We sell construction sets online to parents and small schools. We want a two-wheeled robot figure that a child from six upward builds from perforated plastic pieces round one motorised controller. Built as a weightlifter, it drives about a desk or smooth floor, steers, and holds up a barbell that the child raises by hand.

Children program it from a computer over a USB-C lead. It should notice an obstacle ahead and a hand held above it. One button must stop it whatever the program is doing. Most returns of toys like this come from stripped drives, cells put in backwards, and lost or snapped pieces, so it must forgive a held wheel and a wrong cell. A child should join and part the pieces many times without help. Only an adult with a screwdriver should reach the cells, and that screw must not get lost.

The pieces must fit our existing sets: 12 mm hole pitch, 6 mm layers, 7 mm holes recessed 9 x 1.5 mm, and 4 mm holes recessed 5.2 x 1.2 mm.

| Target | Value |
|---|---|
| Volume | 20,000 kits a year |
| Factory cost, packed | at most €18 |
| Size, arms in any position (school shelf) | at most 135 wide, 200 long, 185 mm high |
| Mass with cells | at most 550 g |
| Supply | 4.5 V from household AA cells |
| Speed on a smooth floor | at least 0.15 m/s |
| Barbell travel | at least 110°, staying where it is left |
| Fall from a desk, 0.7 m | may come apart, must not break |
| Standards | EN 71-1, EN 62115 |

## Design

**Where it stands**

The robot has to stay upright while a child swings a barbell in front of it, and it has to drive. Two driven wheels steer by their difference, and two sliding toes in front save a third wheel. The obvious place for the wheels is straight on the gearbox outputs, in the middle of the trunk. I estimate that the centre of mass lies 25 mm behind the trunk's face. The outputs are 18 mm behind it. With 80 g of wheels moved 48 mm forward to them, the centre comes to about 17 mm, so a light push would tip the figure on its back. I put the axles 66 mm back and the toes 42 mm ahead. The tyres then carry (25 + 42) / 108 = 62% of the weight.

The trunk is 60 x 36 x 120 mm, all multiples of the 12 mm pitch. It holds three upright AA cells side by side at 14.7 mm pitch, with the motors below them.

The shelf limits the arm. With five pitches, 60 mm, the figure is 173 mm long with the arm level; eight pitches would make it 209 mm. The barbell's discs are ABS. Solid steel ones of the same 38 x 6 mm weigh 53 g each and would take the estimated 480 g to about 580 g, over the limit.

**Two motors in a narrow trunk**

The cost aim rules out geared servos, so I buy size 130 brushed motors and mould the gears. Each motor's shaft is 38 mm long. End to end, the pair needs 76 mm plus two 2 mm walls, which makes the robot 141 mm wide. I lay them one behind the other instead, facing opposite ways, 15.6 mm apart for cans 15.1 mm thick. One nylon carrier design, used twice, holds the nose of one motor and the tail of the other.

Two gear stages would give 19.2:1, about 1.1 m/s unloaded and some 40 N·mm at stall, against an estimated 25 N·mm of drag. I take three: 10:40, 10:40 and 10:48, together 76.8:1. Behind the cells and the bridge I expect 2.6 N·mm from a stalled motor, so the output gives 2.6 x 76.8 x 0.73 = 146 N·mm. Both middle gears come from one mould. They are acetal, module 0.5, on 2 mm steel pins held at both ends.

The drive discs carry kit holes, so a child will sooner or later rivet a lever to one and force it. The current limit can't protect teeth that are driven from outside. The last gear is therefore a slip clutch: a spring presses its countersunk holes onto four 30° posts on the output shaft. The spring is 12 mm free and 7.5 mm fitted at 2.4 N/mm, so it gives 11 N, and 12 N at the crest. With greased friction of 0.2 the ramps alone hold 12 x 0.88 x 6.6 = 70 N·mm. The sliding gear's own drag brings that to an estimated 100 N·mm.

**Getting the drive to the rear axle**

Open gears between disc and wheel would pinch fingers and need careful meshing by a six-year-old. A toothed belt would need a tensioner, as the grid fixes the centres. I stretch a soft silicone O-ring on the disc and let it run in a shallow groove of the wheel's pulley. The centres lie on the grid, 48 and 12 mm apart, so 49.5 mm. Ring and groove radii are 20.7 and 29.9 mm, an overlap of 1.1 mm, of which bearing play gives back about half. I estimate 5 N of pressure, and 2 to 9 N over the tolerances. The toes drag with 0.38 x 4.7 N x 0.3 = 0.54 N, or 9 N·mm at each wheel. Even 2 N at a friction of 0.6 carries 36 N·mm. Twice a turn one of the two legs that hold the disc faces the wheel and gives way. In moist nylon it yields 1 mm for 12 N, and the ring 1 mm for about 9 N, so 12 / 21 = 57% of the pressure is left. From 2 N that is 1.1 N, which carries 20 N·mm. Turning on the spot needs as much: with the toes 115 mm from the axle's middle and the tyres 103 mm apart, 0.54 x 115 / 103 = 0.6 N, or 20 N·mm, at each wheel. Nothing is left for axle drag, so before release the ring's least pressure must rise or the toes must slide more easily.

The output's 118 rpm becomes about 80 rpm at the wheel, 0.27 m/s on a 65 mm tyre unloaded, and I expect about 0.2 m/s under drag.

A wheel axle held only in its leg plate would have 0.2 mm of play over 2.4 mm of bore. That tilts the pulley's rim by 2.5 mm, and it stands only 0.7 mm off the plate. So the axle runs on into a nylon tube between the two leg plates and finds a second bearing about 16 mm further in.

**Pieces a child can take apart**

Screws would mean 48 of them and a driver. I use slit acetal snap rivets: a 6.8 mm shank for the 7 mm hole, barbs 7.7 mm across (8.0 mm on the long ones), and a 45° back so that a pull releases them instead of breaking them. A groove under most heads takes a prising tool, which this design still lacks and the kit must include. The two-layer rivet stops 0.2 mm short of the far face, so plates stack flat.

At this volume every plastic piece is injection moulded, and cost decides which pieces are shared. One 2 x 5 plate in three colours serves as rail, tail plate and forearm. One plain rivet in five colours fills 22 of the 48 places. Plates are ABS. The housing is polycarbonate, since it takes the falls and its sockets are used most. Tyres are moulded natural rubber, stretched over the rims.

The shoulders must hold the barbell by themselves. Level, the load is 29 g at 60 mm and 16 g at about 30 mm, 22 N·mm in all. Each shoulder is a pair of slit links whose ridges click into each other's grooves every 14°, for an estimated 60 N·mm a side.

**Cells, board and button**

The cells sit behind a lid with two hooks and one captive M2 screw in a brass insert. Plastic shoulders stand 0.55 mm proud of each plus contact, so only a cell's nub reaches it and a reversed cell stays dead. The board stands behind the face, with a translucent guard between it and the rivet sockets. The red button works a latch that cuts motors and processor together. Three infrared pairs, two ahead and one up, sit in a black insert that keeps each emitter's light from its receiver. The driver limits each motor to 1 A, but a held one draws only 0.88 A, so the processor stops it after a second over 0.55 A, backed by a resettable 0.5 A fuse. Processor, latch and fuses aren't in the model yet.

All leads stay inside the trunk and none crosses a joint. They end in keyed plugs and are 30 mm longer than their run, so they can be plugged in while the face lies beside the rear shell. The USB socket sits sunk in the back, where no plate covers it.

**Putting it together**

The factory joins carriers, motors and pinions into one block and slides it into the rear shell. It plugs in the leads, closes the face with four screws, then adds gears and clutches from each side under screwed covers. A worn gear can be reached the same way without opening the trunk. The child builds outward: skid, side plates, legs, discs, wheels, shoulder links, then the barbell and the forearms that hold it. A screw in each drive disc would take a screwdriver and an adult's help, so the output shaft ends in two slit legs that snap through the disc. To pass, each leg bends by 0.3 mm, which I estimate takes 3.6 N in moist nylon and 8.4 N in dry. With a friction of 0.2 the 45° backs of the barbs then hold 2 x 3.6 x 1.5 = 11 N, or 25 N when dry, and the disc goes on with 7 to 16 N. Driving pulls it sideways with at most the ring's friction, 9 x 0.6 = 5.4 N.

The push needs a firm stop. Left free, the shaft would slide in 0.9 mm, but the disc meets the leg plate after 0.6 mm, and the barbs wouldn't catch. A rib in the rear shell, between the two clutch screws, stops each shaft after about 0.2 mm.

**Against the brief**

- Volume: moulding suits 20,000 kits a year, but with 440,000 plain rivets among them, cavities and cycle times are to be worked out. Cost: not costed; the packed kit must be priced against €18 before release.
- Size: met, 120.8 mm wide (limit 135), 173 mm long with the arm level (200), 165 mm high with the barbell up (185).
- Mass: 480 g estimated, to be weighed.
- Supply: met, 3 AA cells x 1.5 V = 4.5 V.
- Speed: about 0.2 m/s expected, to be tested. Steering: not shown at the ring's lowest pressure.
- Barbell travel: met, 133° against 110°. Holding: to be tested.
- Existing sets: met on pitch (12 mm), layer (6 mm) and both hole sizes (7 mm, recessed 9 x 1.5, and 4 mm, recessed 5.2 x 1.2).
- Joining and parting without help: no piece that the child joins has a screw, but the prising tool is still missing; the forces, also at the drive discs, and the wear over many joinings are to be tested.
- USB-C programming, the stop button, the slip clutch, the screwed lid and the guard against reversed cells: provided, apart from the missing board parts, to be tested. Sensing a hand above: to be tested. Sensing an obstacle ahead: missed while the barbell is held high, as it then stands before the front sensors; otherwise to be tested. Before release the two front pairs must move into the skid, below the barbell's whole path, and the factory must fix the skid to the trunk, so that no child pulls on their leads. These longer leads need a way past the motors, and it has to be tested that neither the floor's reflection nor the barbell's blinds the sensors. The model doesn't have these changes yet: it still has the front pairs in the black insert.
- Fall, EN 71-1 and EN 62115: to be tested.

Weak spots that remain:

- The clutch may let go anywhere from 0.07 to 0.15 N·m as its grease ages. At the top of that range a motor on half-used cells stalls first, and only the electronics protect it. This stays open until their cut-off is proven on such cells.
- The ring's pressure varies widely, and without encoders the robot won't hold a straight line exactly.
- The ring also presses on the drive disc's snap legs while the robot stands, so they may take a set and grip less. This is to be tested. If they do, an unslit part of the shaft must carry the ring's force.
- At the bottom of its travel the barbell rests on the drive rings and rubs if the robot drives. A higher stop must prevent that; the travel has 23° to spare.
- The skid clears the floor by about 1.1 mm, so carpet is out.

design.py (build123d, millimetres) builds the pieces and their assembly, and ends with product, the parts list, where each made piece names the folder of its shop programs. Its other words: bodies: what moves as one, the first standing still; joins: how the copies of a body hold; joints: a tree, each at 0 in the pose drawn; flexible: thin and springy; stops: copies that meet at the end of a range; loops: pins that close a linkage; couples: gears, screws, belts and cables; rolls: how it runs on the floor; cables: drawn only; order: each copy with the way it comes from, and how far; show: about six seconds of the product at work; along: threaded on before the wire is fixed; yearly: how many are made in a year; spec: the ratings, loads, sizes and flows of such a product; drives: what moves each axis. Part 1 of 3:

FILE: design.py
"""Weightlifter: a two-wheeled figure built from a 12 mm plate-and-rivet kit round a motorised controller."""

from functools import cache
from math import acos, asin, atan2, cos, degrees, dist, hypot, pi, radians, sin, tan

from build123d import *


SIDES, NAMES = (1, -1), ("left", "right")  # the robot's left is +x
DRAFT = 0.5
PILOT_D, CLEAR_D, HEAD_ROOM_D = 1.8, 2.4, 4.8  # holes for ST2.2 tapping screws

# The kit's grid: every plate and every socket of the controller mates on it
PITCH, LAYER = 12, 6
HOLE_D, RECESS_D, RECESS_H = 7, 9, 1.5
SMALL_D, SMALL_RECESS_D, SMALL_RECESS_H = 4, 5.2, 1.2  # for rivets of the 6 mm system
LEAD_IN, MOUTH_BREAK = 0.3, 0.2
EDGE_R, EDGE_BREAK = 5.9, 0.4  # from the outer holes to the edge; its rounding
DIMPLE_D, DIMPLE_H, DIMPLE_OFF = 1.6, 0.3, 3.7

# Rivets
HEAD_D, HEAD_T, HEAD_H, CROWN_H = 9.5, 0.9, 2.2, 0.1
COLLAR_D, SHANK_D, TIP_D = 8.5, 6.8, 6.3
RIVET_BORE_D, SLIT_W, DOME_SLIT_W = {2: 4, 3: 3}, 1.8, 2.4  # the bore by the plates gripped, as long legs are softer
RIVET_PLAY, TIP_SHORT = 0.02, 0.2
BARB_H, BARB_LAND, BARB_NOSE = {2: 0.45, 3: 0.6}, 0.1, 32  # goes in with 20 N (long: 9 N); a back of 45 degrees holds 25 N (long: 14 N), then lets go
BEAD_H, BEAD_AT, BEAD_L, BEAD_NOSE = 0.22, 1, 2.2, 9  # high, begins before a plate's far face, long, its slope
STUD_H = 3.7  # its full size reaches 1.6 into the next plate's bore
SPACER_D, SPACER_T = 13.8, 5.8
EJECTOR_D, EJECTOR_H, EJECTOR_R = 1.3, 0.15, 5.5

# Wheel axles: the green rivets, each running in its leg plate and, 16 further in, in a tube between the plates
AXLE_STUD_H = 4.4
AXLE_BORE_D, AXLE_JOURNAL_X, AXLE_FLOAT = 3.5, 18, 0.1
AXLE_RIB_D, AXLE_RIB_W = 7.02, 0.6  # crush ribs, which take the play out of pulley and wheel
AXLE_LEG_D, AXLE_LEG_L = 5.9, 10  # with its barbs no wider than the journal
SPIGOT_D, SPIGOT_H = 8.85, 1.4  # whatever centres itself in the recess of a kit hole
TUBE_D, TUBE_NECK_D, TUBE_WINDOW_W = 12, 6.1, 7.8

# Click hinge
KNUCKLE_SLIT_W, KNUCKLE_SLIT_END, KNUCKLE_RELIEF_R = 1, 3.5, (5.7, 6.6)
KNUCKLE_RECESS_D = 7.8  # room for a rivet's bead between the links
CLICK_STEP, CLICK_COUNT, CLICK_W, CLICK_H, CLICK_FROM = 14, 23, 0.8, 0.4, 4.5

# Discs, pulleys and wheels
WEIGHT_D, WEIGHT_GROOVE_H, GROOVE_W = 38, 2.4, 4.4
PULLEY_D, RUN_GAP = 61, 0.25
STAND_OFF = 0.4  # discs, pulleys and wheels run this much outside their layer
PULLEY_GROOVE_H = 0.6  # with all play taken up the soft ring is squeezed by 0.6 and presses with 5 N (2 to 9 N over +-0.3)
PULLEY_WEB_T, PULLEY_WEB_R, PULLEY_HUB_D = 2, (18, 26.5), 11.4
PULLEY_RELIEF = 0.3  # its rim stands 0.7 off the leg plate, and the axle's play tilts it by 0.5 at most
DISC_D, DISC_T, DISC_CONE_D, DISC_FLOOR_D, DISC_CONE_H = 35, 5.6, 12, 7.5, 2.4
DISC_HUB_D, DISC_HUB_H, DISC_WEB_T, DISC_CORE_D = 8, 1.5, 1.2, 12.8  # the hub has 0.5 of room in the leg plate
RING_BORE, RING_CORD, RING_STRETCH = 32, 4, 1.4
TYRE_D, TYRE_W, TYRE_CORNER, SIDEWALL_LINE_R = 65, 18, 1, 30.2
TYRE_WALL, TYRE_STRETCH, RIM_SEAT_D, RIM_FLANGE_T = 2.4, 1.2, 48, 1.4
TREAD_LINES, TREAD_LINE_W, TREAD_H, TREAD_BLOCKS, TREAD_NOTCH_W = (2, 5.6), 0.6, 0.5, 72, 1.3
RIM_D, RIM_BORE_D, RIM_MOUTH_D, RIM_MOUTH_H = 52, 43, 47.5, 2
SPOKE_W, SPOKE_BLEND_R, VENT_D, HUB_DIMPLE_D = 13, 8, 2.5, 4.6
SPOKE_CORE = (17.7, 21.3, 9, 3)  # from, to, wide, deep

# Skid
SKID_W, SKID_FRONT, SKID_STEP, SKID_LIP_H = 59.6, 9, 5, 3.3
SKID_RIVETS = [(-6, 24), (6, 24)]

# Controller: x across, y back from its face, z up from its underside
BODY_W, BODY_D, BODY_H, BODY_R, BODY_EDGE_R = 60, 36, 120, 4.5, 0.9
WALL, PAD_T, SIDE_T = 2, 4.4, 4.25
SEAM_Y, WAIST_Z, WAIST_X = 12, 53, 24
SEAM_W = 0.3
LIP_T, LIP_H, LIP_PLAY = 1.2, 1.2, 0.1
SOCKET_X = (-PITCH, 0, PITCH)
SMALL_X = tuple(k * PITCH / 2 for k in (-3, -1, 1, 3))
LOWER_ROWS, LOWER_SMALL_ROWS = (18, 30), (12, 24)
UPPER_ROWS, UPPER_SMALL_ROWS = (66, 78, 90), (60, 72, 84, 96)
BLIND_ROW, BLIND_SMALL_ROWS, BLIND_H = 54, (36, 48), 0.5
EYE_Z = 102
SIDE_ROWS = (66, 78, 90, 102, 114)
TOP_ROWS, TOP_SMALL_Y, TOP_PAD_Y = (18, 30), 24, 13.3
PAD_X, LOWER_PAD, UPPER_PAD = 21.5, (8.7, 35.3), (56.7, 107.8)
BUTTON_D, BUTTON_PROUD, BUTTON_DISH_D = 9.4, 0.6, 6
BUTTON_FLANGE_D, BUTTON_FLANGE_T, BUTTON_WALL, BUTTON_STEM_D, BUTTON_PLAY = 11.4, 1, 1.3, 2.6, 0.3
BUTTON_Y = PAD_T + BUTTON_PLAY + BUTTON_FLANGE_T
INSERT_W, INSERT_D, INSERT_Z, INSERT_PLAY = 34, 9.5, 108, 0.1
INSERT_TONGUE_W, INSERT_TONGUE_H, INSERT_CHEEK_T = 18, 1, 1.5
LENS_X, LENS_ROWS, LENS_BORE_D = 13.4, (116.6, 111.1), 4
LENS_MOUTH, LENS_MOUTH_X, LENS_FLARE = (6, 4.6), 13, 8
LENS_LEAD_IN = 0.45
BLANK_LENS_X, BLANK_LENS_D, BLANK_LENS_H = (-6, 0, 6), 5, 0.7
UP_LENS_X, UP_LENS_Y, UP_LENS_D, UP_PANEL = 3, 4.4, 4.8, (13, 1.6, 0.2)
CORNER_RIB_X, RIB_T, RIB_H = (19.4, 23.2), 1.4, 1.6
COVER_SCREWS_TOP, COVER_SCREWS_LOW = (14.8, 50.6), (11.5, 5.8)  # from the middle of the depth, and height
COVER_BOSS_W, COVER_EAR_T, COVER_NOTCH, COVER_PLAY = 4.5, 1.3, (6.4, 4.5), 0.2
COVER_PEG_U, COVER_PEG_D, COVER_PEG_L, PEG_PLAY = 15.2, 1.8, 2.5, 0.1  # beside each lower screw, one into each shell

# Board and what stands on it
BOARD_W, BOARD_Z, BOARD_T, BOARD_R = 50.6, (56.7, 117.8), 1.6, 2
BOARD_Y = SEAM_Y - BOARD_T
SHELL_SCREWS = [(x, z) for z in (66, 102) for x in (19.5, -19.5)]
BOARD_BOSS_D, STANDOFF_D, SHELL_SCREW_Y = 5, 7, 14.5
BOARD_SCREWS, BOARD_PILOTS = [[(s * 19, z) for s in SIDES] for z in (90, 78)]
BOARD_PILOT_D, BOARD_PILOT_H, BOARD_PILOT_HOLE_D = 2, 2.6, 2.15
GUARD_W, GUARD_TOP, GUARD_Y, GUARD_T, GUARD_PLAY = 48, 107.6, 6.2, 1.2, 0.1  # its face lies just behind the tips of the rivets
GUARD_RIB_X, GUARD_RIB_TOP, GUARD_PROP_X, GUARD_PROP_Z, SOUND_PORT_D = 6, 96, 8.5, (71, 98), 1.2
SKIRT_X = (21.7, 22.9)
USB_BODY, USB_RIM, USB_RIM_R, USB_BARB, USB_PLAY = (13.6, 4.7, 7.5), 1, 1.5, 0.5, 0.1
USB_Y, USB_Z = BODY_D - USB_RIM, sum(LOWER_ROWS) / 2  # its rim is sunk, so that plates lie flat on the back, and a plug passes over the axle tube
USB_MOUTH, USB_TONGUE = (8.34, 2.56, 6.2), (6.69, 0.7)  # USB Type-C
LED_D, LED_L, LED_FLANGE_D, LED_TIP_Y, UP_LED_TIP_Z, UP_LED_LEAD_Z = 3, 5.2, 3.8, 1, 118.3, 111.6  # T-1 package
LEAD_W, LEAD_PITCH, LEAD_OUT, SOCKET_TAIL = 0.5, 2.54, 1, 3.4
SWITCH_W, SWITCH_BODY_H, SWITCH_H, SWITCH_STEM_D, SWITCH_PINS, SWITCH_TRAVEL = 6, 3.5, 5, 3.4, (6.5, 4.5), 0.25
RADIO_SIZE, RADIO_STAND, RADIO_Z = (14, 20, 1.8), 1, 96
PLUG_X, PLUG_Z, PLUG_PITCH = {"left": -1.8, "cells": 12.8, "right": 5.2}, 68, 2  # JST PH
DATA_PLUG_X = -10.8
DRIVER_AT, DRIVER_SIZE, DRIVER_PINS = ((PLUG_X["left"] + PLUG_X["right"]) / 2, 81), (5, 4.4, 1.1), (8, 0.65, 0.25, 6.4)  # HTSSOP-16; pins: a side, pitch, wide, over their tips
SOCKET_SIZE, SOCKET_BACK, PLUG_SIZE, PLUG_OUT, PLUG_GRIP = (5.9, 7.6, 4.8), 1.35, (4.7, 6.8, 3.4), 2, 0.02
MICROPHONE_AT, MICROPHONE_SIZE, MICROPHONE_PITCH, MICROPHONE_OFF = (-12.8, 96), (6, 2.2), 1.9, 1
LEAD_HOLE_D = {"socket": 0.75, "switch": 1.1, "radio": 1, "microphone": 0.65, "emitter": 0.9, "receiver": 0.9}
WIRE_D, DATA_CABLE_D = 0.9, 1.6

# Battery bay for three IEC LR6 cells
CELL_D, CELL_L, CELL_PITCH, CELL_Y = 14.3, 50.3, 14.7, 26.1
BAY_W, BAY_Z, BAY_FLOOR_Y, BAY_WALL = 44.4, (56, 110.7), 18.7, 1.5
LID_T, LID_PLAY, LID_SCREW, LID_EAR_W, LID_RIBS = 1.6, 0.15, (19, 114), 6.4, (70, 97)
LID_BOSS = (6, 8.5)  # wide, and deep from the back
LID_SCREW_D, LID_SCREW_L, LID_SCREW_NECK, LID_HOLE_D = 2, 6, (1.4, 2.6), 2.2
RETAINER = (4, 1.6, 0.5)  # the thread is turned through this washer once; it then lies on the waist and keeps the screw on the lid
LID_INSERT_D, LID_INSERT_L, LID_INSERT_HOLE_L = 3, 4, 5
NAIL_NOTCH = (8, 1.4, 1.9)  # wide, high, deep
HOOK_W, HOOK_T, HOOK_L = 4, 1.4, 1.3
CONTACT_T, CONTACT_W, CONTACT_BUTTON, CONTACT_COIL = 0.3, 12, (4.5, 1.15), (8, 4.5, 0.6)  # stock AA plates; button: across, top; coil: foot, tip, wire
CONTACT_BARB, CONTACT_PLAY, COIL_PRESS = (0.35, 1.4), 0.1, 0.2  # a bridge's barbs: out, long
TAB_W, TAB_L, TAB_SLOT, TAB_LANCE = 2.5, 7, (-0.4, 0.6), (1.2, 1.1, 1.8)  # slot: from, to; lance: wide, top, long
CLIP_H, CLIP_T, CLIP_SLOT = 9, 1.2, 0.5
NUB_GAP, COIL_GAP = 6.6, 9  # the clips stand 0.5 proud of a plus button, so that only a cell's nub (5.5 at most) reaches it
SIGN_L, SIGN_W, SIGN_H, SIGN_OFF = 5, 1, 0.3, 17

# Gearbox, one each side: x, y about the output shaft, z out from the robot's middle
OUTPUT_Y, OUTPUT_Z = 18, 18
MODULE, PRESSURE_ANGLE, PROFILE_SHIFT, BACKLASH = 0.5, 20, 0.3, 0.05
PINION_TEETH, WHEEL_TEETH, CLUTCH_TEETH = 10, 40, 48  # 76.8 : 1 in three stages
GEAR_PLAY = 0.1  # the centres are the true ones, and this play moves them by 0.1 at most
MOTOR_AT, SECOND_PIN_ANGLE = (7.8, 26), 80
MOTOR_D, MOTOR_T, MOTOR_L, MOTOR_NOSE, MOTOR_TAIL, MOTOR_SHAFT = 20.1, 15.1, 25, (6.15, 1.7), (9.9, 2.3), (2, 9.4, 38)  # size 130; shaft: across, out, long
MOTOR_Z, MOTOR_STUB_D = 12.7, 3.2
MOTOR_KEY_Y, MOTOR_KEY_D, MOTOR_TAB = -6, 1.7, (3, 7)
CARRIER_Z, CARRIER_T, CARRIER_PLAY = 14.7, 1.8, 0.2
NOSE_BOSS_T, NOSE_FLAT_T = 1.8, 1.2  # the flat leaves an open channel for the USB lead
PIN_D, PIN_L, PIN_Z, PIN_BOSS_D, THRUST_D, RUN_PLAY, PRESS = 2, 12, (15.5, 16.7), 4, 3.6, 0.2, 0.05
GEAR_W, COMPOUND_L, FIRST_GEAR_Z, SECOND_GEAR_Z = 2.2, 6.4, 16.9, 19.5
GEAR_RECESS_D, GEAR_RECESS_H, GATE_DIMPLE = 16.4, 0.9, (4.1, 1.9, 0.6)  # sunk faces for the gates; dimple: from the axis, across, deep
PINION_Z, PINION_HUB_D, PINION_CAP_T, PINION_VENT_D = (14.7, 19.1), 3.8, 0.9, 1
CLUTCH_Z, SLEEVE_D, SLEEVE_END, STEM_PLAY = (22.6, 25.2), 6.6, 11.5, 0.15
CLUTCH_R, CLUTCH_HOLES, CLUTCH_HOLE_D, CLUTCH_POSTS = 6.6, 8, 1.5, 4
CLUTCH_POST_D, CLUTCH_POST_H, CLUTCH_RAMP = 2.8, 0.5, 30
SHAFT_Z, STEM_D, JOURNAL_D, SHAFT_FLANGE, SHAFT_FLATS, SHAFT_FLAT_L = (4, 38.2 + STAND_OFF), 4.6, 6, (17, 2), 4.4, 3.7
DISC_SNAP_D, DISC_SNAP_H, DISC_SNAP_L, DISC_SNAP_SLIT = 4.2, 0.35, 1.7, (2, 31.8)  # neck, barb and its length; slit: wide, and from just outside the shaft's bearing. The disc goes on with 7 to 16 N and comes off with 11 to 25 N
SHAFT_STOP = (3.3, 2.2)  # the rib between the clutch screws: wide, and how far it reaches past the shafts' axis
SPRING_D, SPRING_WIRE, SPRING_COILS, SPRING_FREE = 6.3, 0.7, 5, 12
SPRING_L = SLEEVE_END - SHAFT_Z[0]

# The figure: y back from the controller's face, z up from the lower edge of the leg plates.
# The right side mirrors the left
WHEEL_AT, OUTPUT_AT, SHOULDER_AT, TOE_AT = (66, 30), (18, 42), (6, 90), (-42, 6)
BODY_Z = OUTPUT_AT[1] - OUTPUT_Z
ARM_L, ARM_SWING, BARBELL_TIP = 5 * PITCH, 42, 27
WHEEL_TURN, DISC_TURN = -13, 64
ARM_RANGE = (-17, 116)


def polar(r, angle, about=(0, 0)):
    return about[0] + r * cos(radians(angle)), about[1] + r * sin(radians(angle))


def heading(a, b):
    return degrees(atan2(b[1] - a[1], b[0] - a[0]))


def lean(depth):
    """What the draft takes off a wall over this depth."""
    return depth * tan(radians(DRAFT))


STAGE = MODULE * (PINION_TEETH + WHEEL_TEETH) / 2
SECOND_PIN = polar(MODULE * (PINION_TEETH + CLUTCH_TEETH) / 2, SECOND_PIN_ANGLE)
FIRST_PIN = polar(STAGE, heading(SECOND_PIN, MOTOR_AT) + degrees(acos(dist(SECOND_PIN, MOTOR_AT) / 2 / STAGE)), SECOND_PIN)
BARBELL_AT = polar(ARM_L, 270 - ARM_SWING, SHOULDER_AT)
STANCE = degrees(asin((TYRE_D / 2 - EDGE_R) / dist(TOE_AT, WHEEL_AT))) - heading(TOE_AT, WHEEL_AT)  # it leans onto its toes, and the tyres carry 62% of it
CONTACT_FOOT = CELL_Y - BAY_FLOOR_Y - CONTACT_W / 2
COIL_H = BAY_Z[1] - BAY_Z[0] - CELL_L - CONTACT_BUTTON[1]
AXLE_TIP_X = AXLE_JOURNAL_X - AXLE_LEG_L
BARB_L = RECESS_H - TIP_SHORT - RIVET_PLAY + LEAD_IN + (HOLE_D - SHANK_D) / 2
TUBE_WINDOW_L = 2 * (AXLE_TIP_X + BARB_L + AXLE_FLOAT)
BOARD_POSTS = SHELL_SCREWS + BOARD_SCREWS + BOARD_PILOTS


# ---------------------------------------------------------------- shared features


def outline(points):
    with BuildSketch() as sketch:
        with BuildLine():
            Polyline(*points, close=True)
        make_face()
    return sketch.sketch


def span(x0, x1, y0, y1):
    """A rectangle by its edges."""
    with BuildSketch() as sketch:
        with Locations(((x0 + x1) / 2, (y0 + y1) / 2)):
            Rectangle(abs(x1 - x0), abs(y1 - y0))
    return sketch.sketch


def turned(profile):
    """A body of revolution about z, from (radius, z) corners."""
    with BuildPart() as body:
        revolve(Plane.XZ * outline(profile), Axis.Z)
    return body.part


@cache
def through_hole(small=False, blend=0):
    """The room of a kit hole in a plate whose middle lies at z = 0: a bore, recessed from both faces; blend breaks its mouths."""
    r, big, deep = (SMALL_D / 2, SMALL_RECESS_D / 2, SMALL_RECESS_H) if small else (HOLE_D / 2, RECESS_D / 2, RECESS_H)
    floor = LAYER / 2 - deep
    mouth = [(big, LAYER / 2 - blend), (big + 2 * blend, LAYER / 2 + blend)] if blend else [(big, LAYER / 2 + 1)]
    half = [(r, floor - LEAD_IN), (r + LEAD_IN, floor), (big, floor), *mouth, (0, mouth[-1][1])]
    return turned([(x, -z) for x, z in half[::-1]] + half)


@cache
def socket_hole(small=False, out=1):
    """The room of a rivet socket in a wall whose outside lies at z = 0."""
    r, big, deep = (SMALL_D / 2, SMALL_RECESS_D / 2, SMALL_RECESS_H) if small else (HOLE_D / 2, RECESS_D / 2, RECESS_H)
    end = PAD_T + 0.3
    return turned([(0, -end), (r - lean(end), -end), (r, -deep - LEAD_IN), (r + LEAD_IN, -deep), (big, -deep), (big, out), (0, out)])


def blind_hole(d, deep, lead=LEAD_IN, out=1):
    """The room of a plain hole with a lead-in, in a face at z = 0."""
    return turned([(0, -deep), (d / 2, -deep), (d / 2, -lead), (d / 2 + lead, 0), (d / 2 + lead, out), (0, out)])


def facing_down(z, at=(0, 0)):
    return Location((*at, z), (180, 0, 0))


def peg(d, high, lead=LEAD_IN):
    """A pin or spigot with a lead-in, standing on z = 0."""
    return turned([(0, 0), (d / 2, 0), (d / 2, high - lead), (d / 2 - lead, high), (0, high)])


def cut_at(tool, places):
    with Locations(*places):
        add(tool, mode=Mode.SUBTRACT)


def round_of(r, first=0, count=4):
    return [polar(r, first + k * 360 / count) for k in range(count)]


def dimples(places):
    cut_at(turned([(0, -DIMPLE_H), (DIMPLE_D / 2 - DIMPLE_H, -DIMPLE_H), (DIMPLE_D / 2 + 1, 1), (0, 1)]), [(x, y, LAYER / 2) for x, y in places])


def slab(sketch):
    """One layer of the kit, with draft and rounded edges."""
    with BuildPart() as body:
        extrude(Pos(0, 0, -LAYER / 2) * sketch, LAYER, taper=DRAFT)
        levels = body.edges().group_by(Axis.Z)
        fillet(levels[0] + levels[-1], EDGE_BREAK)
    return body.part


def stadium(x0, x1):
    with BuildSketch() as sketch:
        with Locations(((x0 + x1) / 2, 0)):
            SlotCenterToCenter(x1 - x0, 2 * EDGE_R)
    return sketch.sketch


# ---------------------------------------------------------------- kit pieces


@cache
def make_plate(rows, columns):
    """A perforated plate or, with one row, a beam."""
    length, width = (columns - 1) * PITCH, (rows - 1) * PITCH
    with BuildSketch() as shape:
        if rows == 1:
            SlotCenterToCenter(length, 2 * EDGE_R)
        else:
            RectangleRounded(length + 2 * EDGE_R, width + 2 * EDGE_R, EDGE_R)
    with BuildPart() as plate:
        add(slab(shape.sketch))
        with GridLocations(PITCH, PITCH, columns, rows):
            add(through_hole(blend=MOUTH_BREAK), mode=Mode.SUBTRACT)
        if rows > 1:
            with GridLocations(PITCH, PITCH, columns - 1, rows - 1):
                add(through_hole(True, MOUTH_BREAK), mode=Mode.SUBTRACT)
            dimples([(s * (length / 2 - PITCH), s * (width - PITCH) / 2) for s in SIDES])
        else:
            dimples([(s * (length / 2 - 1.5 * PITCH), -s * DIMPLE_OFF) for s in SIDES])
    return plate.part


@cache
def make_hinge_link():
    """Two holes and a slit knuckle at the origin. The ridge on the cheek at +z clicks into the grooves of the other link; cheek and rivet give."""
    top, (near, far) = LAYER / 2, KNUCKLE_RELIEF_R
    vee = Plane.YZ * outline([(-CLICK_W, CLICK_H), (0, -CLICK_H), (CLICK_W, CLICK_H)])
    ridge = Plane.YZ * outline([(-CLICK_W + 0.05, -CLICK_H), (0, CLICK_H - 0.04), (CLICK_W - 0.05, -CLICK_H)])
    with BuildPart() as groove:
        extrude(Pos(HOLE_D / 2 - 1, 0, top) * vee, (near + far) / 2 - HOLE_D / 2 + 1, dir=(1, 0, 0))
    with BuildSketch(Plane.XZ) as slit:
        with Locations((KNUCKLE_SLIT_END - PITCH, 0)):
            SlotOverall(2 * PITCH, KNUCKLE_SLIT_W)
    with BuildPart() as link:
        add(slab(stadium(0, 2 * PITCH)))
        cut_at(through_hole(), [(PITCH, 0), (2 * PITCH, 0)])
        cut_at(socket_hole(), [Location((0, 0, -top), (180, 0, 0))])
        Cylinder(HOLE_D / 2, 2 * LAYER, mode=Mode.SUBTRACT)
        with Locations((0, 0, top)):
            Cylinder(KNUCKLE_RECESS_D / 2, 2 * RECESS_H, mode=Mode.SUBTRACT)
        extrude(slit.sketch, PITCH, both=True, mode=Mode.SUBTRACT)
        add(turned([(near, top + 1), (near, top - CLICK_H - 0.05), (far, top - CLICK_H - 0.05), (far, top + 1)]), mode=Mode.SUBTRACT)
        with PolarLocations(0, CLICK_COUNT, -CLICK_STEP * (CLICK_COUNT - 1) / 2, CLICK_STEP * CLICK_COUNT):
            add(groove.part, mode=Mode.SUBTRACT)
        extrude(Pos(-CLICK_FROM, 0, top) * ridge, EDGE_R - EDGE_BREAK - 0.1 - CLICK_FROM, dir=(-1, 0, 0))
        dimples([(1.5 * PITCH, -DIMPLE_OFF)])
    return link.part


def bracket_window(deep):
    """Behind the ring the leg is open, so that a rivet's barb can spread there."""
    with BuildPart() as window:
        extrude(Pos(0, 0, LAYER / 2) * span(LAYER - RECESS_H, LAYER, -RECESS_D / 2, RECESS_D / 2), -deep, taper=-DRAFT)
    return window.part


@cache
def make_angle_bracket():
    """A two-hole leg along x, and at x = 0 a ring whose centre lies in the leg's upper face."""
    top = LAYER / 2
    with BuildSketch(Plane.YZ) as end:
        with Locations((0, top)):
            Circle(EDGE_R)
        add(span(-EDGE_R, EDGE_R, -top, top))
    with BuildSketch() as leg:
        add(span(LAYER, 2 * PITCH, -EDGE_R, EDGE_R))
        with Locations((2 * PITCH, 0)):
            Circle(EDGE_R)
    with BuildPart() as ring_hole:
        with Locations(Location((top, 0, top), (0, 90, 0))):
            add(through_hole())
        extrude(span(top, PITCH, -PITCH, PITCH), top, both=True, mode=Mode.SUBTRACT)
        with Locations(Location((top, 0, top), (0, 90, 0))):
            Cylinder(HOLE_D / 2, LAYER - RECESS_H)
    with BuildPart() as bracket:
        extrude(end.sketch, LAYER)
        extrude(leg.sketch, top, both=True)
        add([ring_hole.part, bracket_window(LAYER)], mode=Mode.SUBTRACT)
        cut_at(through_hole(), [(PITCH, 0), (2 * PITCH, 0)])
        dimples([(1.5 * PITCH, DIMPLE_OFF)])
    return bracket.part


@cache
def make_spacer():
    """The white ring: a spacer, and an eye."""
    with BuildPart() as spacer:
        Cylinder(SPACER_D / 2, SPACER_T)
        fillet(spacer.edges().filter_by(GeomType.CIRCLE), EDGE_BREAK)
        add(through_hole(), mode=Mode.SUBTRACT)
        with Locations(*[(x, y, SPACER_T / 2) for x, y in round_of(EJECTOR_R, 110, 3)]):
            Cylinder(EJECTOR_D / 2, 2 * EJECTOR_H, mode=Mode.SUBTRACT)
    return spacer.part


def barb(height, long, nose, shank=SHANK_D):
    """A barb or bead, of the shank's size. Set off from the axis by its height, it passes a hole once its leg gives by that much; z = 0 is the foot of its back."""
    r = shank / 2
    end = r - (long - height - BARB_LAND) * tan(radians(nose))
    return turned([(0, 0.1), (r - height - 0.1, 0.1), (r, -height), (r, -height - BARB_LAND), (end, -long), (0, -long)])


def stud(d, high):
    """The corners of a stud's crowned end."""
    return [(0, high + CROWN_H), (d / 2 - LEAD_IN, high), (d / 2, high - LEAD_IN)]


def rivet_bore_end(kind):
    """Where the bore ends under the head, so that its wall is even."""
    return {"flush": -RECESS_H, "stud": STUD_H - LAYER / 2}.get(kind, 0)


@cache
def make_rivet(layers=2, kind="plain"):
    """A slit snap rivet for so many plates; z = 0 is the face of the first.
    A "stud" sinks its head and locates the next plate, a "flush" one lets a disc turn over it, and a "dome" has a solid, round tip."""
    r, tip, high = SHANK_D / 2, layers * LAYER - TIP_SHORT, BARB_H[layers]
    root = RECESS_H if kind == "flush" else 0
    if kind == "stud":
        head = [*stud(SHANK_D, STUD_H), (r, -RUN_GAP), (COLLAR_D / 2, -RUN_GAP)]
    elif kind == "flush":
        head = [(0, CROWN_H - RUN_GAP), (COLLAR_D / 2, -RUN_GAP)]
    else:  # the groove under the head takes the prising tool
        head = [(0, HEAD_H + CROWN_H), (HEAD_D / 2 - 0.2, HEAD_H), (HEAD_D / 2, HEAD_H - 0.2), (HEAD_D / 2, HEAD_H - HEAD_T), (COLLAR_D / 2, HEAD_H - HEAD_T)]
    shank = [(COLLAR_D / 2, -RECESS_H), (r, -RECESS_H), (r, 0.7 - tip), (TIP_D / 2, -tip)]
    end = [(TIP_D / 2 - 1, -tip - 0.15), (0, -tip - 0.2)] if kind == "dome" else [(0, -tip)]
    with BuildPart() as rivet:
        add(turned(head + shank + end))
        with Locations(*[(s * high, 0, BARB_L - tip) for s in SIDES]):
            add(barb(high, BARB_L, BARB_NOSE))
        with Locations(*[(s * BEAD_H, 0, BEAD_AT - k * LAYER) for s in SIDES for k in range(1, layers)]):  # a low bead on each leg keeps it in every plate it has passed
            add(barb(BEAD_H, BEAD_L, BEAD_NOSE))
        if kind != "dome":
            with BuildSketch(Plane.XY.offset(-tip)):
                Circle(RIVET_BORE_D[layers] / 2)
            extrude(amount=tip + rivet_bore_end(kind), taper=DRAFT, mode=Mode.SUBTRACT)
        with Locations((0, 0, -root)):
            Box(DOME_SLIT_W if kind == "dome" else SLIT_W, PITCH, tip + 1, align=(Align.CENTER, Align.CENTER, Align.MAX), mode=Mode.SUBTRACT)
    return rivet.part


@cache
def make_axle_rivet():
    """A wheel's axle; z = 0 lies between pulley and wheel, which shut its collar in and are both centred by collar and ribs.
    Its journal is not slit: only the thinner legs beyond it are, and they snap through the axle tube."""
    out = BODY_W / 2 + 2 * LAYER + STAND_OFF
    r, leg, collar, root, tip = SHANK_D / 2, AXLE_LEG_D / 2, SPIGOT_D / 2, AXLE_JOURNAL_X - out, AXLE_TIP_X - out
    with BuildPart() as axle:
        add(turned([*stud(SHANK_D, AXLE_STUD_H), (r, SPIGOT_H), (collar - MOUTH_BREAK, SPIGOT_H), (collar, SPIGOT_H - MOUTH_BREAK), (collar, -RECESS_H), (r, -RECESS_H),
                    (r, root + r - leg), (leg, root), (leg, tip + 0.7), (leg - 0.25, tip), (0, tip)]))
        with BuildSketch(Plane.XY.offset(LEAD_IN - LAYER)):
            Rectangle(AXLE_RIB_D, AXLE_RIB_W)
            Rectangle(AXLE_RIB_W, AXLE_RIB_D)
        extrude(amount=LAYER + AXLE_STUD_H - 2 * LEAD_IN - 0.1)
        with Locations(*[(s * BARB_H[2], 0, tip + BARB_L) for s in SIDES]):
            add(barb(BARB_H[2], BARB_L, BARB_NOSE, AXLE_LEG_D))
        with BuildSketch(Plane.XY.offset(tip)):
            Circle(AXLE_BORE_D / 2)
        extrude(amount=SPIGOT_H - tip, taper=DRAFT, mode=Mode.SUBTRACT)
        with Locations((0, 0, root)):
            Box(SLIT_W, PITCH, AXLE_LEG_L + 1, align=(Align.CENTER, Align.CENTER, Align.MAX), mode=Mode.SUBTRACT)
    return axle.part


def axle_window():
    """The room in the middle of the axle tube, where the barbs of both axles spread."""
    with BuildPart() as window:
        extrude(Plane.XZ * span(-TUBE_WINDOW_W / 2, TUBE_WINDOW_W / 2, -TUBE_WINDOW_L / 2, TUBE_WINDOW_L / 2), TUBE_D, both=True, taper=-DRAFT)
    return window.part


@cache
def make_axle_tube():
    """The inner bearing of both axles, along z. It stands in the recesses of the leg plates, and with the axles keeps the plates from splaying"""
    end, shoulder, neck, bore = BODY_W / 2 + SPIGOT_H, BODY_W / 2, AXLE_JOURNAL_X - LEAD_IN, lambda z: HOLE_D / 2 + lean(z - AXLE_JOURNAL_X)
    half = [(TUBE_D / 2, shoulder), (SPIGOT_D / 2, shoulder), (SPIGOT_D / 2, end - MOUTH_BREAK), (SPIGOT_D / 2 - MOUTH_BREAK, end), (bore(end) + MOUTH_BREAK, end), (bore(end), end - MOUTH_BREAK),
            (bore(neck), neck), (TUBE_NECK_D / 2 + lean(neck - TUBE_WINDOW_L / 2), neck - 1), (TUBE_NECK_D / 2, TUBE_WINDOW_L / 2 - 1)]
    with BuildPart() as part:
        add(turned(half + [(r, -z) for r, z in half[::-1]]))
        add(axle_window(), mode=Mode.SUBTRACT)
    return part.part


def pulley_rim(d, groove, inner=-LAYER / 2):
    return [(0, inner), (d / 2, inner), (d / 2, -GROOVE_W / 2), (d / 2 - groove, 0), (d / 2, GROOVE_W / 2), (d / 2, LAYER / 2), (0, LAYER / 2)]


@cache
def make_barbell_disc():
    with BuildPart() as disc:
        add(turned(pulley_rim(WEIGHT_D, WEIGHT_GROOVE_H)))
        cut_at(through_hole(), [(0, 0), *round_of(PITCH)])
        cut_at(through_hole(small=True), round_of(hypot(LAYER, LAYER), 45))
    return disc.part


@cache
def make_wheel_pulley():
    """Takes the drive from the rubber ring in its groove; only its hub touches the leg plate, and its whole bore sits on the axle."""
    (r0, r1), inner, hub_end = PULLEY_WEB_R, PULLEY_RELIEF - LAYER / 2, AXLE_FLOAT - STAND_OFF - LAYER / 2
    with BuildPart() as pulley:
        add(turned(pulley_rim(PULLEY_D, PULLEY_GROOVE_H, inner)))
        with BuildSketch(Plane.XY.offset(inner)):
            Circle(PULLEY_HUB_D / 2)
        extrude(amount=hub_end - inner)
        for s in SIDES:
            add(turned([(r0, s * LAYER), (r0 + 0.2, s * PULLEY_WEB_T / 2), (r1 - 0.2, s * PULLEY_WEB_T / 2), (r1, s * LAYER)]), mode=Mode.SUBTRACT)
        cut_at(through_hole(), round_of(PITCH))
        cut_at(blind_hole(HOLE_D, LAYER, out=0.1), [(0, 0, LAYER / 2 - RECESS_H)])
        with Locations((0, 0, LAYER / 2)):
            Cylinder(RECESS_D / 2, 2 * RECESS_H, mode=Mode.SUBTRACT)
        cut_at(through_hole(small=True), round_of(hypot(LAYER, LAYER), 45) + round_of(1.2 * PITCH, 45))
    return pulley.part


def double_d(d, flats):
    with BuildSketch() as sketch:
        Circle(d / 2)
        Rectangle(flats, 2 * d, mode=Mode.INTERSECT)
    return sketch.sketch


@cache
def make_drive_disc():
    """Carries the rubber ring; its hub takes the flats of the output shaft, whose legs snap through its web."""
    top, floor = DISC_T / 2, DISC_T / 2 - DISC_CONE_H
    with BuildPart() as disc:
        Cylinder(DISC_D / 2, DISC_T)
        fillet(disc.edges().filter_by(GeomType.CIRCLE), EDGE_BREAK)
        Torus((RING_BORE + RING_STRETCH + RING_CORD) / 2, RING_CORD / 2, mode=Mode.SUBTRACT)
        add(turned([(0, floor), (DISC_FLOOR_D / 2, floor), (DISC_CONE_D / 2, top), (0, top)]), mode=Mode.SUBTRACT)
        with BuildSketch(Plane.XY.offset(floor - DISC_WEB_T)):
            Circle(DISC_CORE_D / 2)
        extrude(amount=-LAYER, mode=Mode.SUBTRACT)
        with BuildSketch(Plane.XY.offset(floor - DISC_WEB_T)):
            Circle(DISC_HUB_D / 2)
        extrude(amount=-(floor - DISC_WEB_T + top + DISC_HUB_H), taper=DRAFT)
        extrude(Pos(0, 0, floor - DISC_WEB_T) * double_d(JOURNAL_D - 0.1, SHAFT_FLATS + 0.06), -LAYER, taper=-DRAFT, mode=Mode.SUBTRACT)
        Cylinder(DISC_SNAP_D / 2 + 0.05, LAYER, mode=Mode.SUBTRACT)
        cut_at(through_hole(), round_of(PITCH))
        cut_at(through_hole(small=True), round_of(PITCH, 45))
    return disc.part


@cache
def make_wheel():
    """A dished rim on four spokes; z = 0 is the face that lies on the pulley."""
    bore, seat, rim = RIM_BORE_D / 2, RIM_SEAT_D / 2, RIM_D / 2
    with BuildSketch() as spokes:
        Rectangle(2 * RIM_D, SPOKE_W, rotation=45)
        Rectangle(2 * RIM_D, SPOKE_W, rotation=-45)
        fillet(spokes.vertices().sort_by_distance((0, 0, 0))[:4], SPOKE_BLEND_R)
        Circle(bore + 1, mode=Mode.INTERSECT)
    near, far, wide, deep = SPOKE_CORE
    with BuildPart() as wheel:
        add(turned([(bore + lean(LAYER / 2), 0), (rim, 0), (rim, RIM_FLANGE_T), (seat, RIM_FLANGE_T), (seat, TYRE_W - RIM_FLANGE_T), (rim, TYRE_W - RIM_FLANGE_T),
                    (rim, TYRE_W), (RIM_MOUTH_D / 2, TYRE_W), (bore + lean(TYRE_W), TYRE_W - RIM_MOUTH_H), (bore, LAYER / 2)]))
        extrude(spokes.sketch, LAYER)
        with BuildSketch():
            with PolarLocations((near + far) / 2, 4, 45):
                RectangleRounded(far - near, wide, 1)
        extrude(amount=deep, taper=DRAFT, mode=Mode.SUBTRACT)
        cut_at(through_hole(), [(x, y, LAYER / 2) for x, y in [(0, 0), *round_of(PITCH, 45)]])
        cut_at(through_hole(small=True), [(x, y, LAYER / 2) for x, y in round_of(hypot(LAYER, LAYER))])
        with BuildSketch(Plane.XY.offset(LAYER)):
            with PolarLocations(PITCH / 2, 4, 45):
                Circle(HUB_DIMPLE_D / 2)
        extrude(amount=-SMALL_RECESS_H, mode=Mode.SUBTRACT)
        with BuildSketch(Plane((0, 0, TYRE_W / 2), z_dir=(1, 0, 0))):  # vents the hollow tyre
            Circle(VENT_D / 2)
        extrude(amount=rim, both=True, mode=Mode.SUBTRACT)
    return wheel.part


@cache
def make_tyre():
    """A hollow tyre with three ribs and notched shoulders; it is stretched onto the rim, its beads behind the flanges."""
    r, w, seat, rim = TYRE_D / 2, TYRE_W / 2, (RIM_SEAT_D - TYRE_STRETCH) / 2, (RIM_D - TYRE_STRETCH) / 2
    bead = w - RIM_FLANGE_T
    lines = [p for z in TREAD_LINES for p in ((r, z - TREAD_LINE_W / 2), (r - TREAD_H, z), (r, z + TREAD_LINE_W / 2))]
    sidewall = [(SIDEWALL_LINE_R + TREAD_LINE_W / 2, w), (SIDEWALL_LINE_R, w - 0.2), (SIDEWALL_LINE_R - TREAD_LINE_W / 2, w)]
    half = [*lines, (r - 0.2, w - TYRE_CORNER), (r - 0.7, w), *sidewall, (rim + 1.5, w), (rim, w - 0.3), (rim, bead), (seat, bead), (seat, bead - TYRE_WALL + 0.4),
            (rim, bead - TYRE_WALL + 0.4), (rim + 1.5, w - TYRE_WALL), (r - TYRE_WALL - 1, w - TYRE_WALL), (r - TYRE_WALL, w - TYRE_WALL - 1)]
    shoulder = TREAD_LINES[-1] + TREAD_LINE_W
    with BuildPart() as notch:
        extrude(Plane.XZ * outline([(r - TREAD_H, shoulder), (r + 1, shoulder), (r + 1, w + 1), (r - 0.6, w + 1), (r - 0.6, w - 0.3)]), TREAD_NOTCH_W / 2, both=True)
    with BuildPart() as tyre:
        add(turned(half + [(x, -z) for x, z in half[::-1]]))
        cut_at(notch.part, [Rot(flip, 0, k * 360 / TREAD_BLOCKS) for k in range(TREAD_BLOCKS) for flip in (0, 180)])
    return tyre.part


def skid_form(inset):
    """The skid's outside, or with an inset its room; the ramp at the front leads from the lip to the wall."""
    top, lip, front = BODY_Z - inset, SKID_LIP_H - inset / 2, SKID_FRONT + inset
    with BuildPart() as form:
        extrude(Pos(0, 0, -inset) * span(inset - SKID_W / 2, SKID_W / 2 - inset, front, BODY_D - inset), BODY_Z, taper=DRAFT)
        step = [(front - 1, lip - 1), (front + SKID_STEP, lip + SKID_STEP), (front + SKID_STEP + lean(top), top + 1), (front - 1, top + 1)]
        extrude(Plane.YZ * outline(step), SKID_W, both=True, mode=Mode.SUBTRACT)
    return form.part


@cache
def make_skid():
    """A hollow block under the controller. Its rim, at z = 0, is level with the leg plates and clears the floor by a millimetre."""
    with BuildPart() as skid:
        add(skid_form(0))
        add(skid_form(WALL), mode=Mode.SUBTRACT)
        with BuildSketch(Plane.XY.offset(BODY_Z - WALL)):
            with Locations((0, SKID_RIVETS[0][1])):
                SlotCenterToCenter(PITCH, PITCH - 0.4)
        extrude(amount=WALL - LAYER, taper=DRAFT)
        cut_at(through_hole(), [(x, y, BODY_Z - LAYER / 2) for x, y in SKID_RIVETS])
    return skid.part


# ---------------------------------------------------------------- controller housing

FRONT, BACK, UP = (0, -1, 0), (0, 1, 0), (0, 0, 1)
INNER_X = BODY_W / 2 - SIDE_T


def at_depth(y):
    """A sketch plane across the controller: x across, y up."""
    return Plane.XZ.offset(-y)


def wall_places(points, normal):
    return [Plane(p, z_dir=normal).location for p in points]


def shell_room(way):
    """The room in a shell, from the seam toward the face (way = -1) or the back (1)."""
    with BuildPart() as room:
        extrude(at_depth(SEAM_Y) * span(-INNER_X, INNER_X, WALL, BODY_H - WALL + 0.1), (BODY_D - SEAM_Y if way > 0 else SEAM_Y) - WALL, dir=(0, way, 0), taper=DRAFT)
    return room.part


def waist(side):
    """The notch in the shells that a gear cover fills."""
    with BuildPart() as notch:
        extrude(Plane.YZ.offset(side * WAIST_X) * span(-PITCH, BODY_D + PITCH, -PITCH, WAIST_Z), 2 * PITCH, dir=(side, 0, 0), taper=-DRAFT)
    return notch.part


def cover_boss(way, side, u, z):
    """A boss for a screw of the gear cover, standing on the face or the back."""
    with BuildPart() as boss:
        foot = span(side * (CARRIER_Z + CARRIER_T + CARRIER_PLAY), side * (WAIST_X + 1), z - COVER_BOSS_W / 2, z + COVER_BOSS_W / 2)
        extrude(at_depth(OUTPUT_Y + way * (BODY_D / 2 - WALL)) * foot, BODY_D / 2 - WALL - u + COVER_BOSS_W / 2, dir=(0, -way, 0), taper=DRAFT)
        crown = boss.faces().sort_by(Axis.Y)[-(way < 0)].edges().sort_by(Axis.Z)
        fillet([crown[0], crown[-1]], WALL)
    return boss.part


def shell_tub(way):
    """What both shells share: walls, the lower socket field, ribs for the gear carriers and bosses for the gear covers."""
    face = BODY_D if way > 0 else 0
    floor, inward, rib = at_depth(face - way * WALL), (0, -way, 0), CARRIER_Z - CARRIER_PLAY
    with BuildSketch() as shape:
        add(span(-BODY_W / 2, BODY_W / 2, 0, BODY_H))
        fillet(shape.vertices().group_by(Axis.Y)[-1], BODY_R)
    with BuildSketch() as ribs:
        for s in SIDES:
            add([span(s * (rib - RIB_T), s * rib, z0, z1) for z0, z1 in ((WALL / 2, LOWER_PAD[0]), (LOWER_PAD[1], WAIST_Z))])
    with BuildPart() as tub:
        extrude(at_depth(SEAM_Y) * shape.sketch, abs(face - SEAM_Y), dir=(0, way, 0), taper=DRAFT)
        fillet(tub.faces().sort_by(Axis.Y)[-(way > 0)].edges(), BODY_EDGE_R)
        add(shell_room(way), mode=Mode.SUBTRACT)
        extrude(floor * span(-PAD_X, PAD_X, *LOWER_PAD), PAD_T - WALL, dir=inward)
        extrude(floor * ribs.sketch, RIB_H, dir=inward)
        add([cover_boss(way, s, u, z) for s in SIDES for u, z in (COVER_SCREWS_TOP, COVER_SCREWS_LOW)])
        add([waist(s) for s in SIDES], mode=Mode.SUBTRACT)
    return tub.part


@cache
def screw_pilot(deep, out=1):
    return turned([(0, -deep), (PILOT_D / 2 - lean(deep), -deep), (PILOT_D / 2, -LEAD_IN), (PILOT_D / 2 + LEAD_IN, 0), (PILOT_D / 2 + LEAD_IN, out), (0, out)])


def face_sockets(way):
    """The sockets in the face (way = -1) or the back (1), where the USB socket takes the middle of the field."""
    large = [(x, z) for x in SOCKET_X for z in LOWER_ROWS + UPPER_ROWS * (way < 0)] + [(s * PITCH, EYE_Z) for s in SIDES if way < 0]
    small = [(x, z) for x in SMALL_X for z in (LOWER_SMALL_ROWS + UPPER_SMALL_ROWS if way < 0 else LOWER_SMALL_ROWS[1:])]
    y = BODY_D if way > 0 else 0
    return [place * socket_hole(fine) for fine, points in ((False, large), (True, small))
            for place in wall_places([(x, y, z) for x, z in points if way < 0 or abs(x) > USB_BODY[0] / 2], (0, way, 0))]


def side_holes(way, side, out=1):
    """Sockets, and holes for the gear cover's screws and peg, in one side of a shell."""
    columns = TOP_ROWS if way > 0 else [PITCH / 2]
    sockets = [(side * BODY_W / 2, y, z) for y in columns for z in SIDE_ROWS]
    screws = [(side * WAIST_X, OUTPUT_Y + way * u, z) for u, z in (COVER_SCREWS_TOP, COVER_SCREWS_LOW)]
    pegs, peg_hole = [(side * WAIST_X, OUTPUT_Y + way * COVER_PEG_U, COVER_SCREWS_LOW[1])], blind_hole(COVER_PEG_D + PEG_PLAY, COVER_PEG_L + 0.5, out=out)
    return [place * tool for tool, points in ((socket_hole(False, out), sockets), (screw_pilot(WAIST_X - CARRIER_Z - CARRIER_T, out), screws), (peg_hole, pegs)) for place in wall_places(points, (side, 0, 0))]


def top_sockets(out=1):
    large, small = [(x, y, BODY_H) for x in SOCKET_X for y in TOP_ROWS], [(x, TOP_SMALL_Y, BODY_H) for x in SMALL_X]
    return [place * socket_hole(fine, out) for fine, points in ((False, large), (True, small)) for place in wall_places(points, UP)]


def bottom_sockets(out=1):
    return [place * socket_hole(False, out) for place in wall_places([(x, y, 0) for x, y in SKID_RIVETS], (0, 0, -1))]


def insert_outline(play):
    with BuildSketch() as sketch:
        add(span(-INSERT_W / 2 - play, INSERT_W / 2 + play, INSERT_Z - play, BODY_H + 10 * play))
        add(span(play - INSERT_TONGUE_W / 2, INSERT_TONGUE_W / 2 - play, INSERT_Z - 1, INSERT_Z + INSERT_TONGUE_H - play), mode=Mode.SUBTRACT)
    return sketch.sketch

@cache
def make_front_shell():
    floor = at_depth(WALL)
    with BuildPart() as shell:
        add(shell_tub(-1))
        extrude(floor * span(-PAD_X, PAD_X, *UPPER_PAD), PAD_T - WALL, dir=BACK)
        with BuildSketch(floor):  # the board lies on these bosses
            with Locations(*BOARD_POSTS):
                Circle(BOARD_BOSS_D / 2)
        extrude(amount=BOARD_Y - WALL, dir=BACK, taper=DRAFT)
        with Locations(*wall_places([(x, BOARD_Y, z) for x, z in BOARD_PILOTS], BACK)):
            add(peg(BOARD_PILOT_D, BOARD_PILOT_H, 0.5))
        cut_at(screw_pilot(BOARD_Y - WALL - 1), wall_places([(x, BOARD_Y, z) for x, z in SHELL_SCREWS + BOARD_SCREWS], BACK))
        for s in SIDES:
            for x in CORNER_RIB_X:
                extrude(floor * span(s * (x - RIB_T / 2), s * (x + RIB_T / 2), INSERT_Z + 0.5, BODY_H - WALL / 2), INSERT_D - WALL, dir=BACK, taper=DRAFT)
            extrude(at_depth(SEAM_Y) * span(s * (INNER_X - 1), s * (INNER_X + LIP_T + LIP_PLAY), WAIST_Z - 1, SIDE_ROWS[-1]), LIP_H + LIP_PLAY, dir=FRONT, mode=Mode.SUBTRACT)
            for seam in (span(s * INSERT_W / 2, s * BODY_W, INSERT_Z - SEAM_W, INSERT_Z), span(s * WAIST_X, s * (WAIST_X - SEAM_W), WAIST_Z - 1, INSERT_Z)):
                extrude(Plane.XZ * seam, SEAM_W, both=True, mode=Mode.SUBTRACT)
        extrude(Plane.XZ * span(-WAIST_X, WAIST_X, WAIST_Z, WAIST_Z + SEAM_W), SEAM_W, both=True, mode=Mode.SUBTRACT)
        extrude(at_depth(-1) * insert_outline(INSERT_PLAY), SEAM_Y + 2, dir=BACK, taper=-DRAFT, mode=Mode.SUBTRACT)
        with BuildSketch(Plane.XZ):  # before the motors the grid goes on as blind marks
            with Locations(*[(x, BLIND_ROW) for x in SOCKET_X]):
                Circle(RECESS_D / 2)
            with Locations(*[(x, z) for x in SMALL_X for z in BLIND_SMALL_ROWS]):
                Circle(SMALL_RECESS_D / 2)
        extrude(amount=-BLIND_H, mode=Mode.SUBTRACT)
        with BuildSketch(at_depth(WALL)):
            with Locations((0, EYE_Z)):
                Circle(BUTTON_D / 2 + RUN_PLAY)
        extrude(amount=PAD_T, both=True, mode=Mode.SUBTRACT)
        add([*face_sockets(-1), *side_holes(-1, 1), *side_holes(-1, -1)], mode=Mode.SUBTRACT)
    return shell.part


@cache
def make_board_guard():
    """A tray between the sockets of the face and the board's solder side. It stops a rivet that is too long, or anything poked in, and keeps the button in the face.
    Its ribs show through the face."""
    front, back, half, low, deep = at_depth(GUARD_Y), at_depth(GUARD_Y + GUARD_T), GUARD_W / 2, BOARD_Z[0], BOARD_Y - GUARD_PLAY - GUARD_Y
    with BuildSketch() as ribs:
        add([span(s * GUARD_RIB_X - GUARD_T / 2, s * GUARD_RIB_X + GUARD_T / 2, low, GUARD_RIB_TOP) for s in SIDES] + [span(-PAD_X, PAD_X, low, low + GUARD_T)])
    with BuildPart() as guard:
        extrude(front * span(-half, half, low, GUARD_TOP), deep, dir=BACK, taper=DRAFT)
        extrude(back * span(GUARD_T - half, half - GUARD_T, low + GUARD_T, GUARD_TOP - GUARD_T), deep, dir=BACK, taper=-DRAFT, mode=Mode.SUBTRACT)
        for s in SIDES:  # props that lie on the board
            extrude(back * span(s * GUARD_PROP_X - GUARD_T / 2, s * GUARD_PROP_X + GUARD_T / 2, *GUARD_PROP_Z), deep - GUARD_T, dir=BACK, taper=DRAFT)
        extrude(front * ribs.sketch, GUARD_Y - PAD_T - GUARD_PLAY, dir=FRONT)
        cut_at(blind_hole(BOARD_BOSS_D + RUN_PLAY, GUARD_T), wall_places([(x, GUARD_Y, z) for x, z in BOARD_POSTS], FRONT))
        with BuildSketch(front):
            with Locations((0, EYE_Z)):
                Rectangle(SWITCH_PINS[0] + 1.2, SWITCH_W + 0.6)
            with Locations(MICROPHONE_AT):
                Circle(SOUND_PORT_D / 2)
        extrude(amount=GUARD_T, dir=BACK, mode=Mode.SUBTRACT)
    return guard.part


def bay_room():
    """The pocket for the cells, drafted from its floor to beyond the back."""
    with BuildPart() as room:
        extrude(at_depth(BAY_FLOOR_Y) * span(-BAY_W / 2, BAY_W / 2, *BAY_Z), BODY_D - BAY_FLOOR_Y + 1, dir=BACK, taper=-DRAFT)
    return room.part


def lid_ear(play):
    x, z = LID_SCREW
    with BuildSketch() as sketch:
        with Locations((x, z)):
            Circle(LID_EAR_W / 2 + play)
        add(span(x - LID_EAR_W / 2 - play, x + LID_EAR_W / 2 + play, BAY_Z[1] - 1, z))
    return sketch.sketch


def bay_screw_wells():
    with BuildPart() as wells:
        with BuildSketch(at_depth(SHELL_SCREW_Y)):
            with Locations(*SHELL_SCREWS):
                Circle(HEAD_ROOM_D / 2)
        extrude(amount=BAY_FLOOR_Y - SHELL_SCREW_Y + 0.1, dir=BACK, taper=-DRAFT)
    return wells.part


def contact_clips(up):
    """What holds the contacts on the bay's lower (up = 1) or upper end wall, as (x, off the wall): posts at the edges of the plates, and clips before them."""
    wall, face, edge = BAY_W / 2 + 0.5, CLIP_SLOT + CLIP_T, CONTACT_W / 2 + CONTACT_PLAY
    with BuildSketch() as clips:
        add(span(-wall, wall, -0.3, face))
        for first, last in ((up, up), (-up, 0)):  # the cells of the single plate, and of the bridge
            add(span(min(first, last) * CELL_PITCH - edge, max(first, last) * CELL_PITCH + edge, -1, CLIP_SLOT), mode=Mode.SUBTRACT)
        for cell in (-1, 0, 1):
            half = (NUB_GAP if plus_down(cell) == (up > 0) else COIL_GAP) / 2
            add(span(cell * CELL_PITCH - half, cell * CELL_PITCH + half, -1, face + 1), mode=Mode.SUBTRACT)
    return clips.sketch


def plus_down(cell):
    """The outer cells stand on their plus poles, so that the lead to the fuse is short and lies furthest from the sockets."""
    return cell != 0


def polarity_signs():
    with BuildSketch() as signs:
        for cell in (-1, 0, 1):
            for z, up in zip(BAY_Z, SIDES):
                with Locations((cell * CELL_PITCH, z + up * SIGN_OFF)):
                    Rectangle(SIGN_L, SIGN_W)
                    if plus_down(cell) == (up > 0):
                        Rectangle(SIGN_W, SIGN_L)
    return signs.sketch
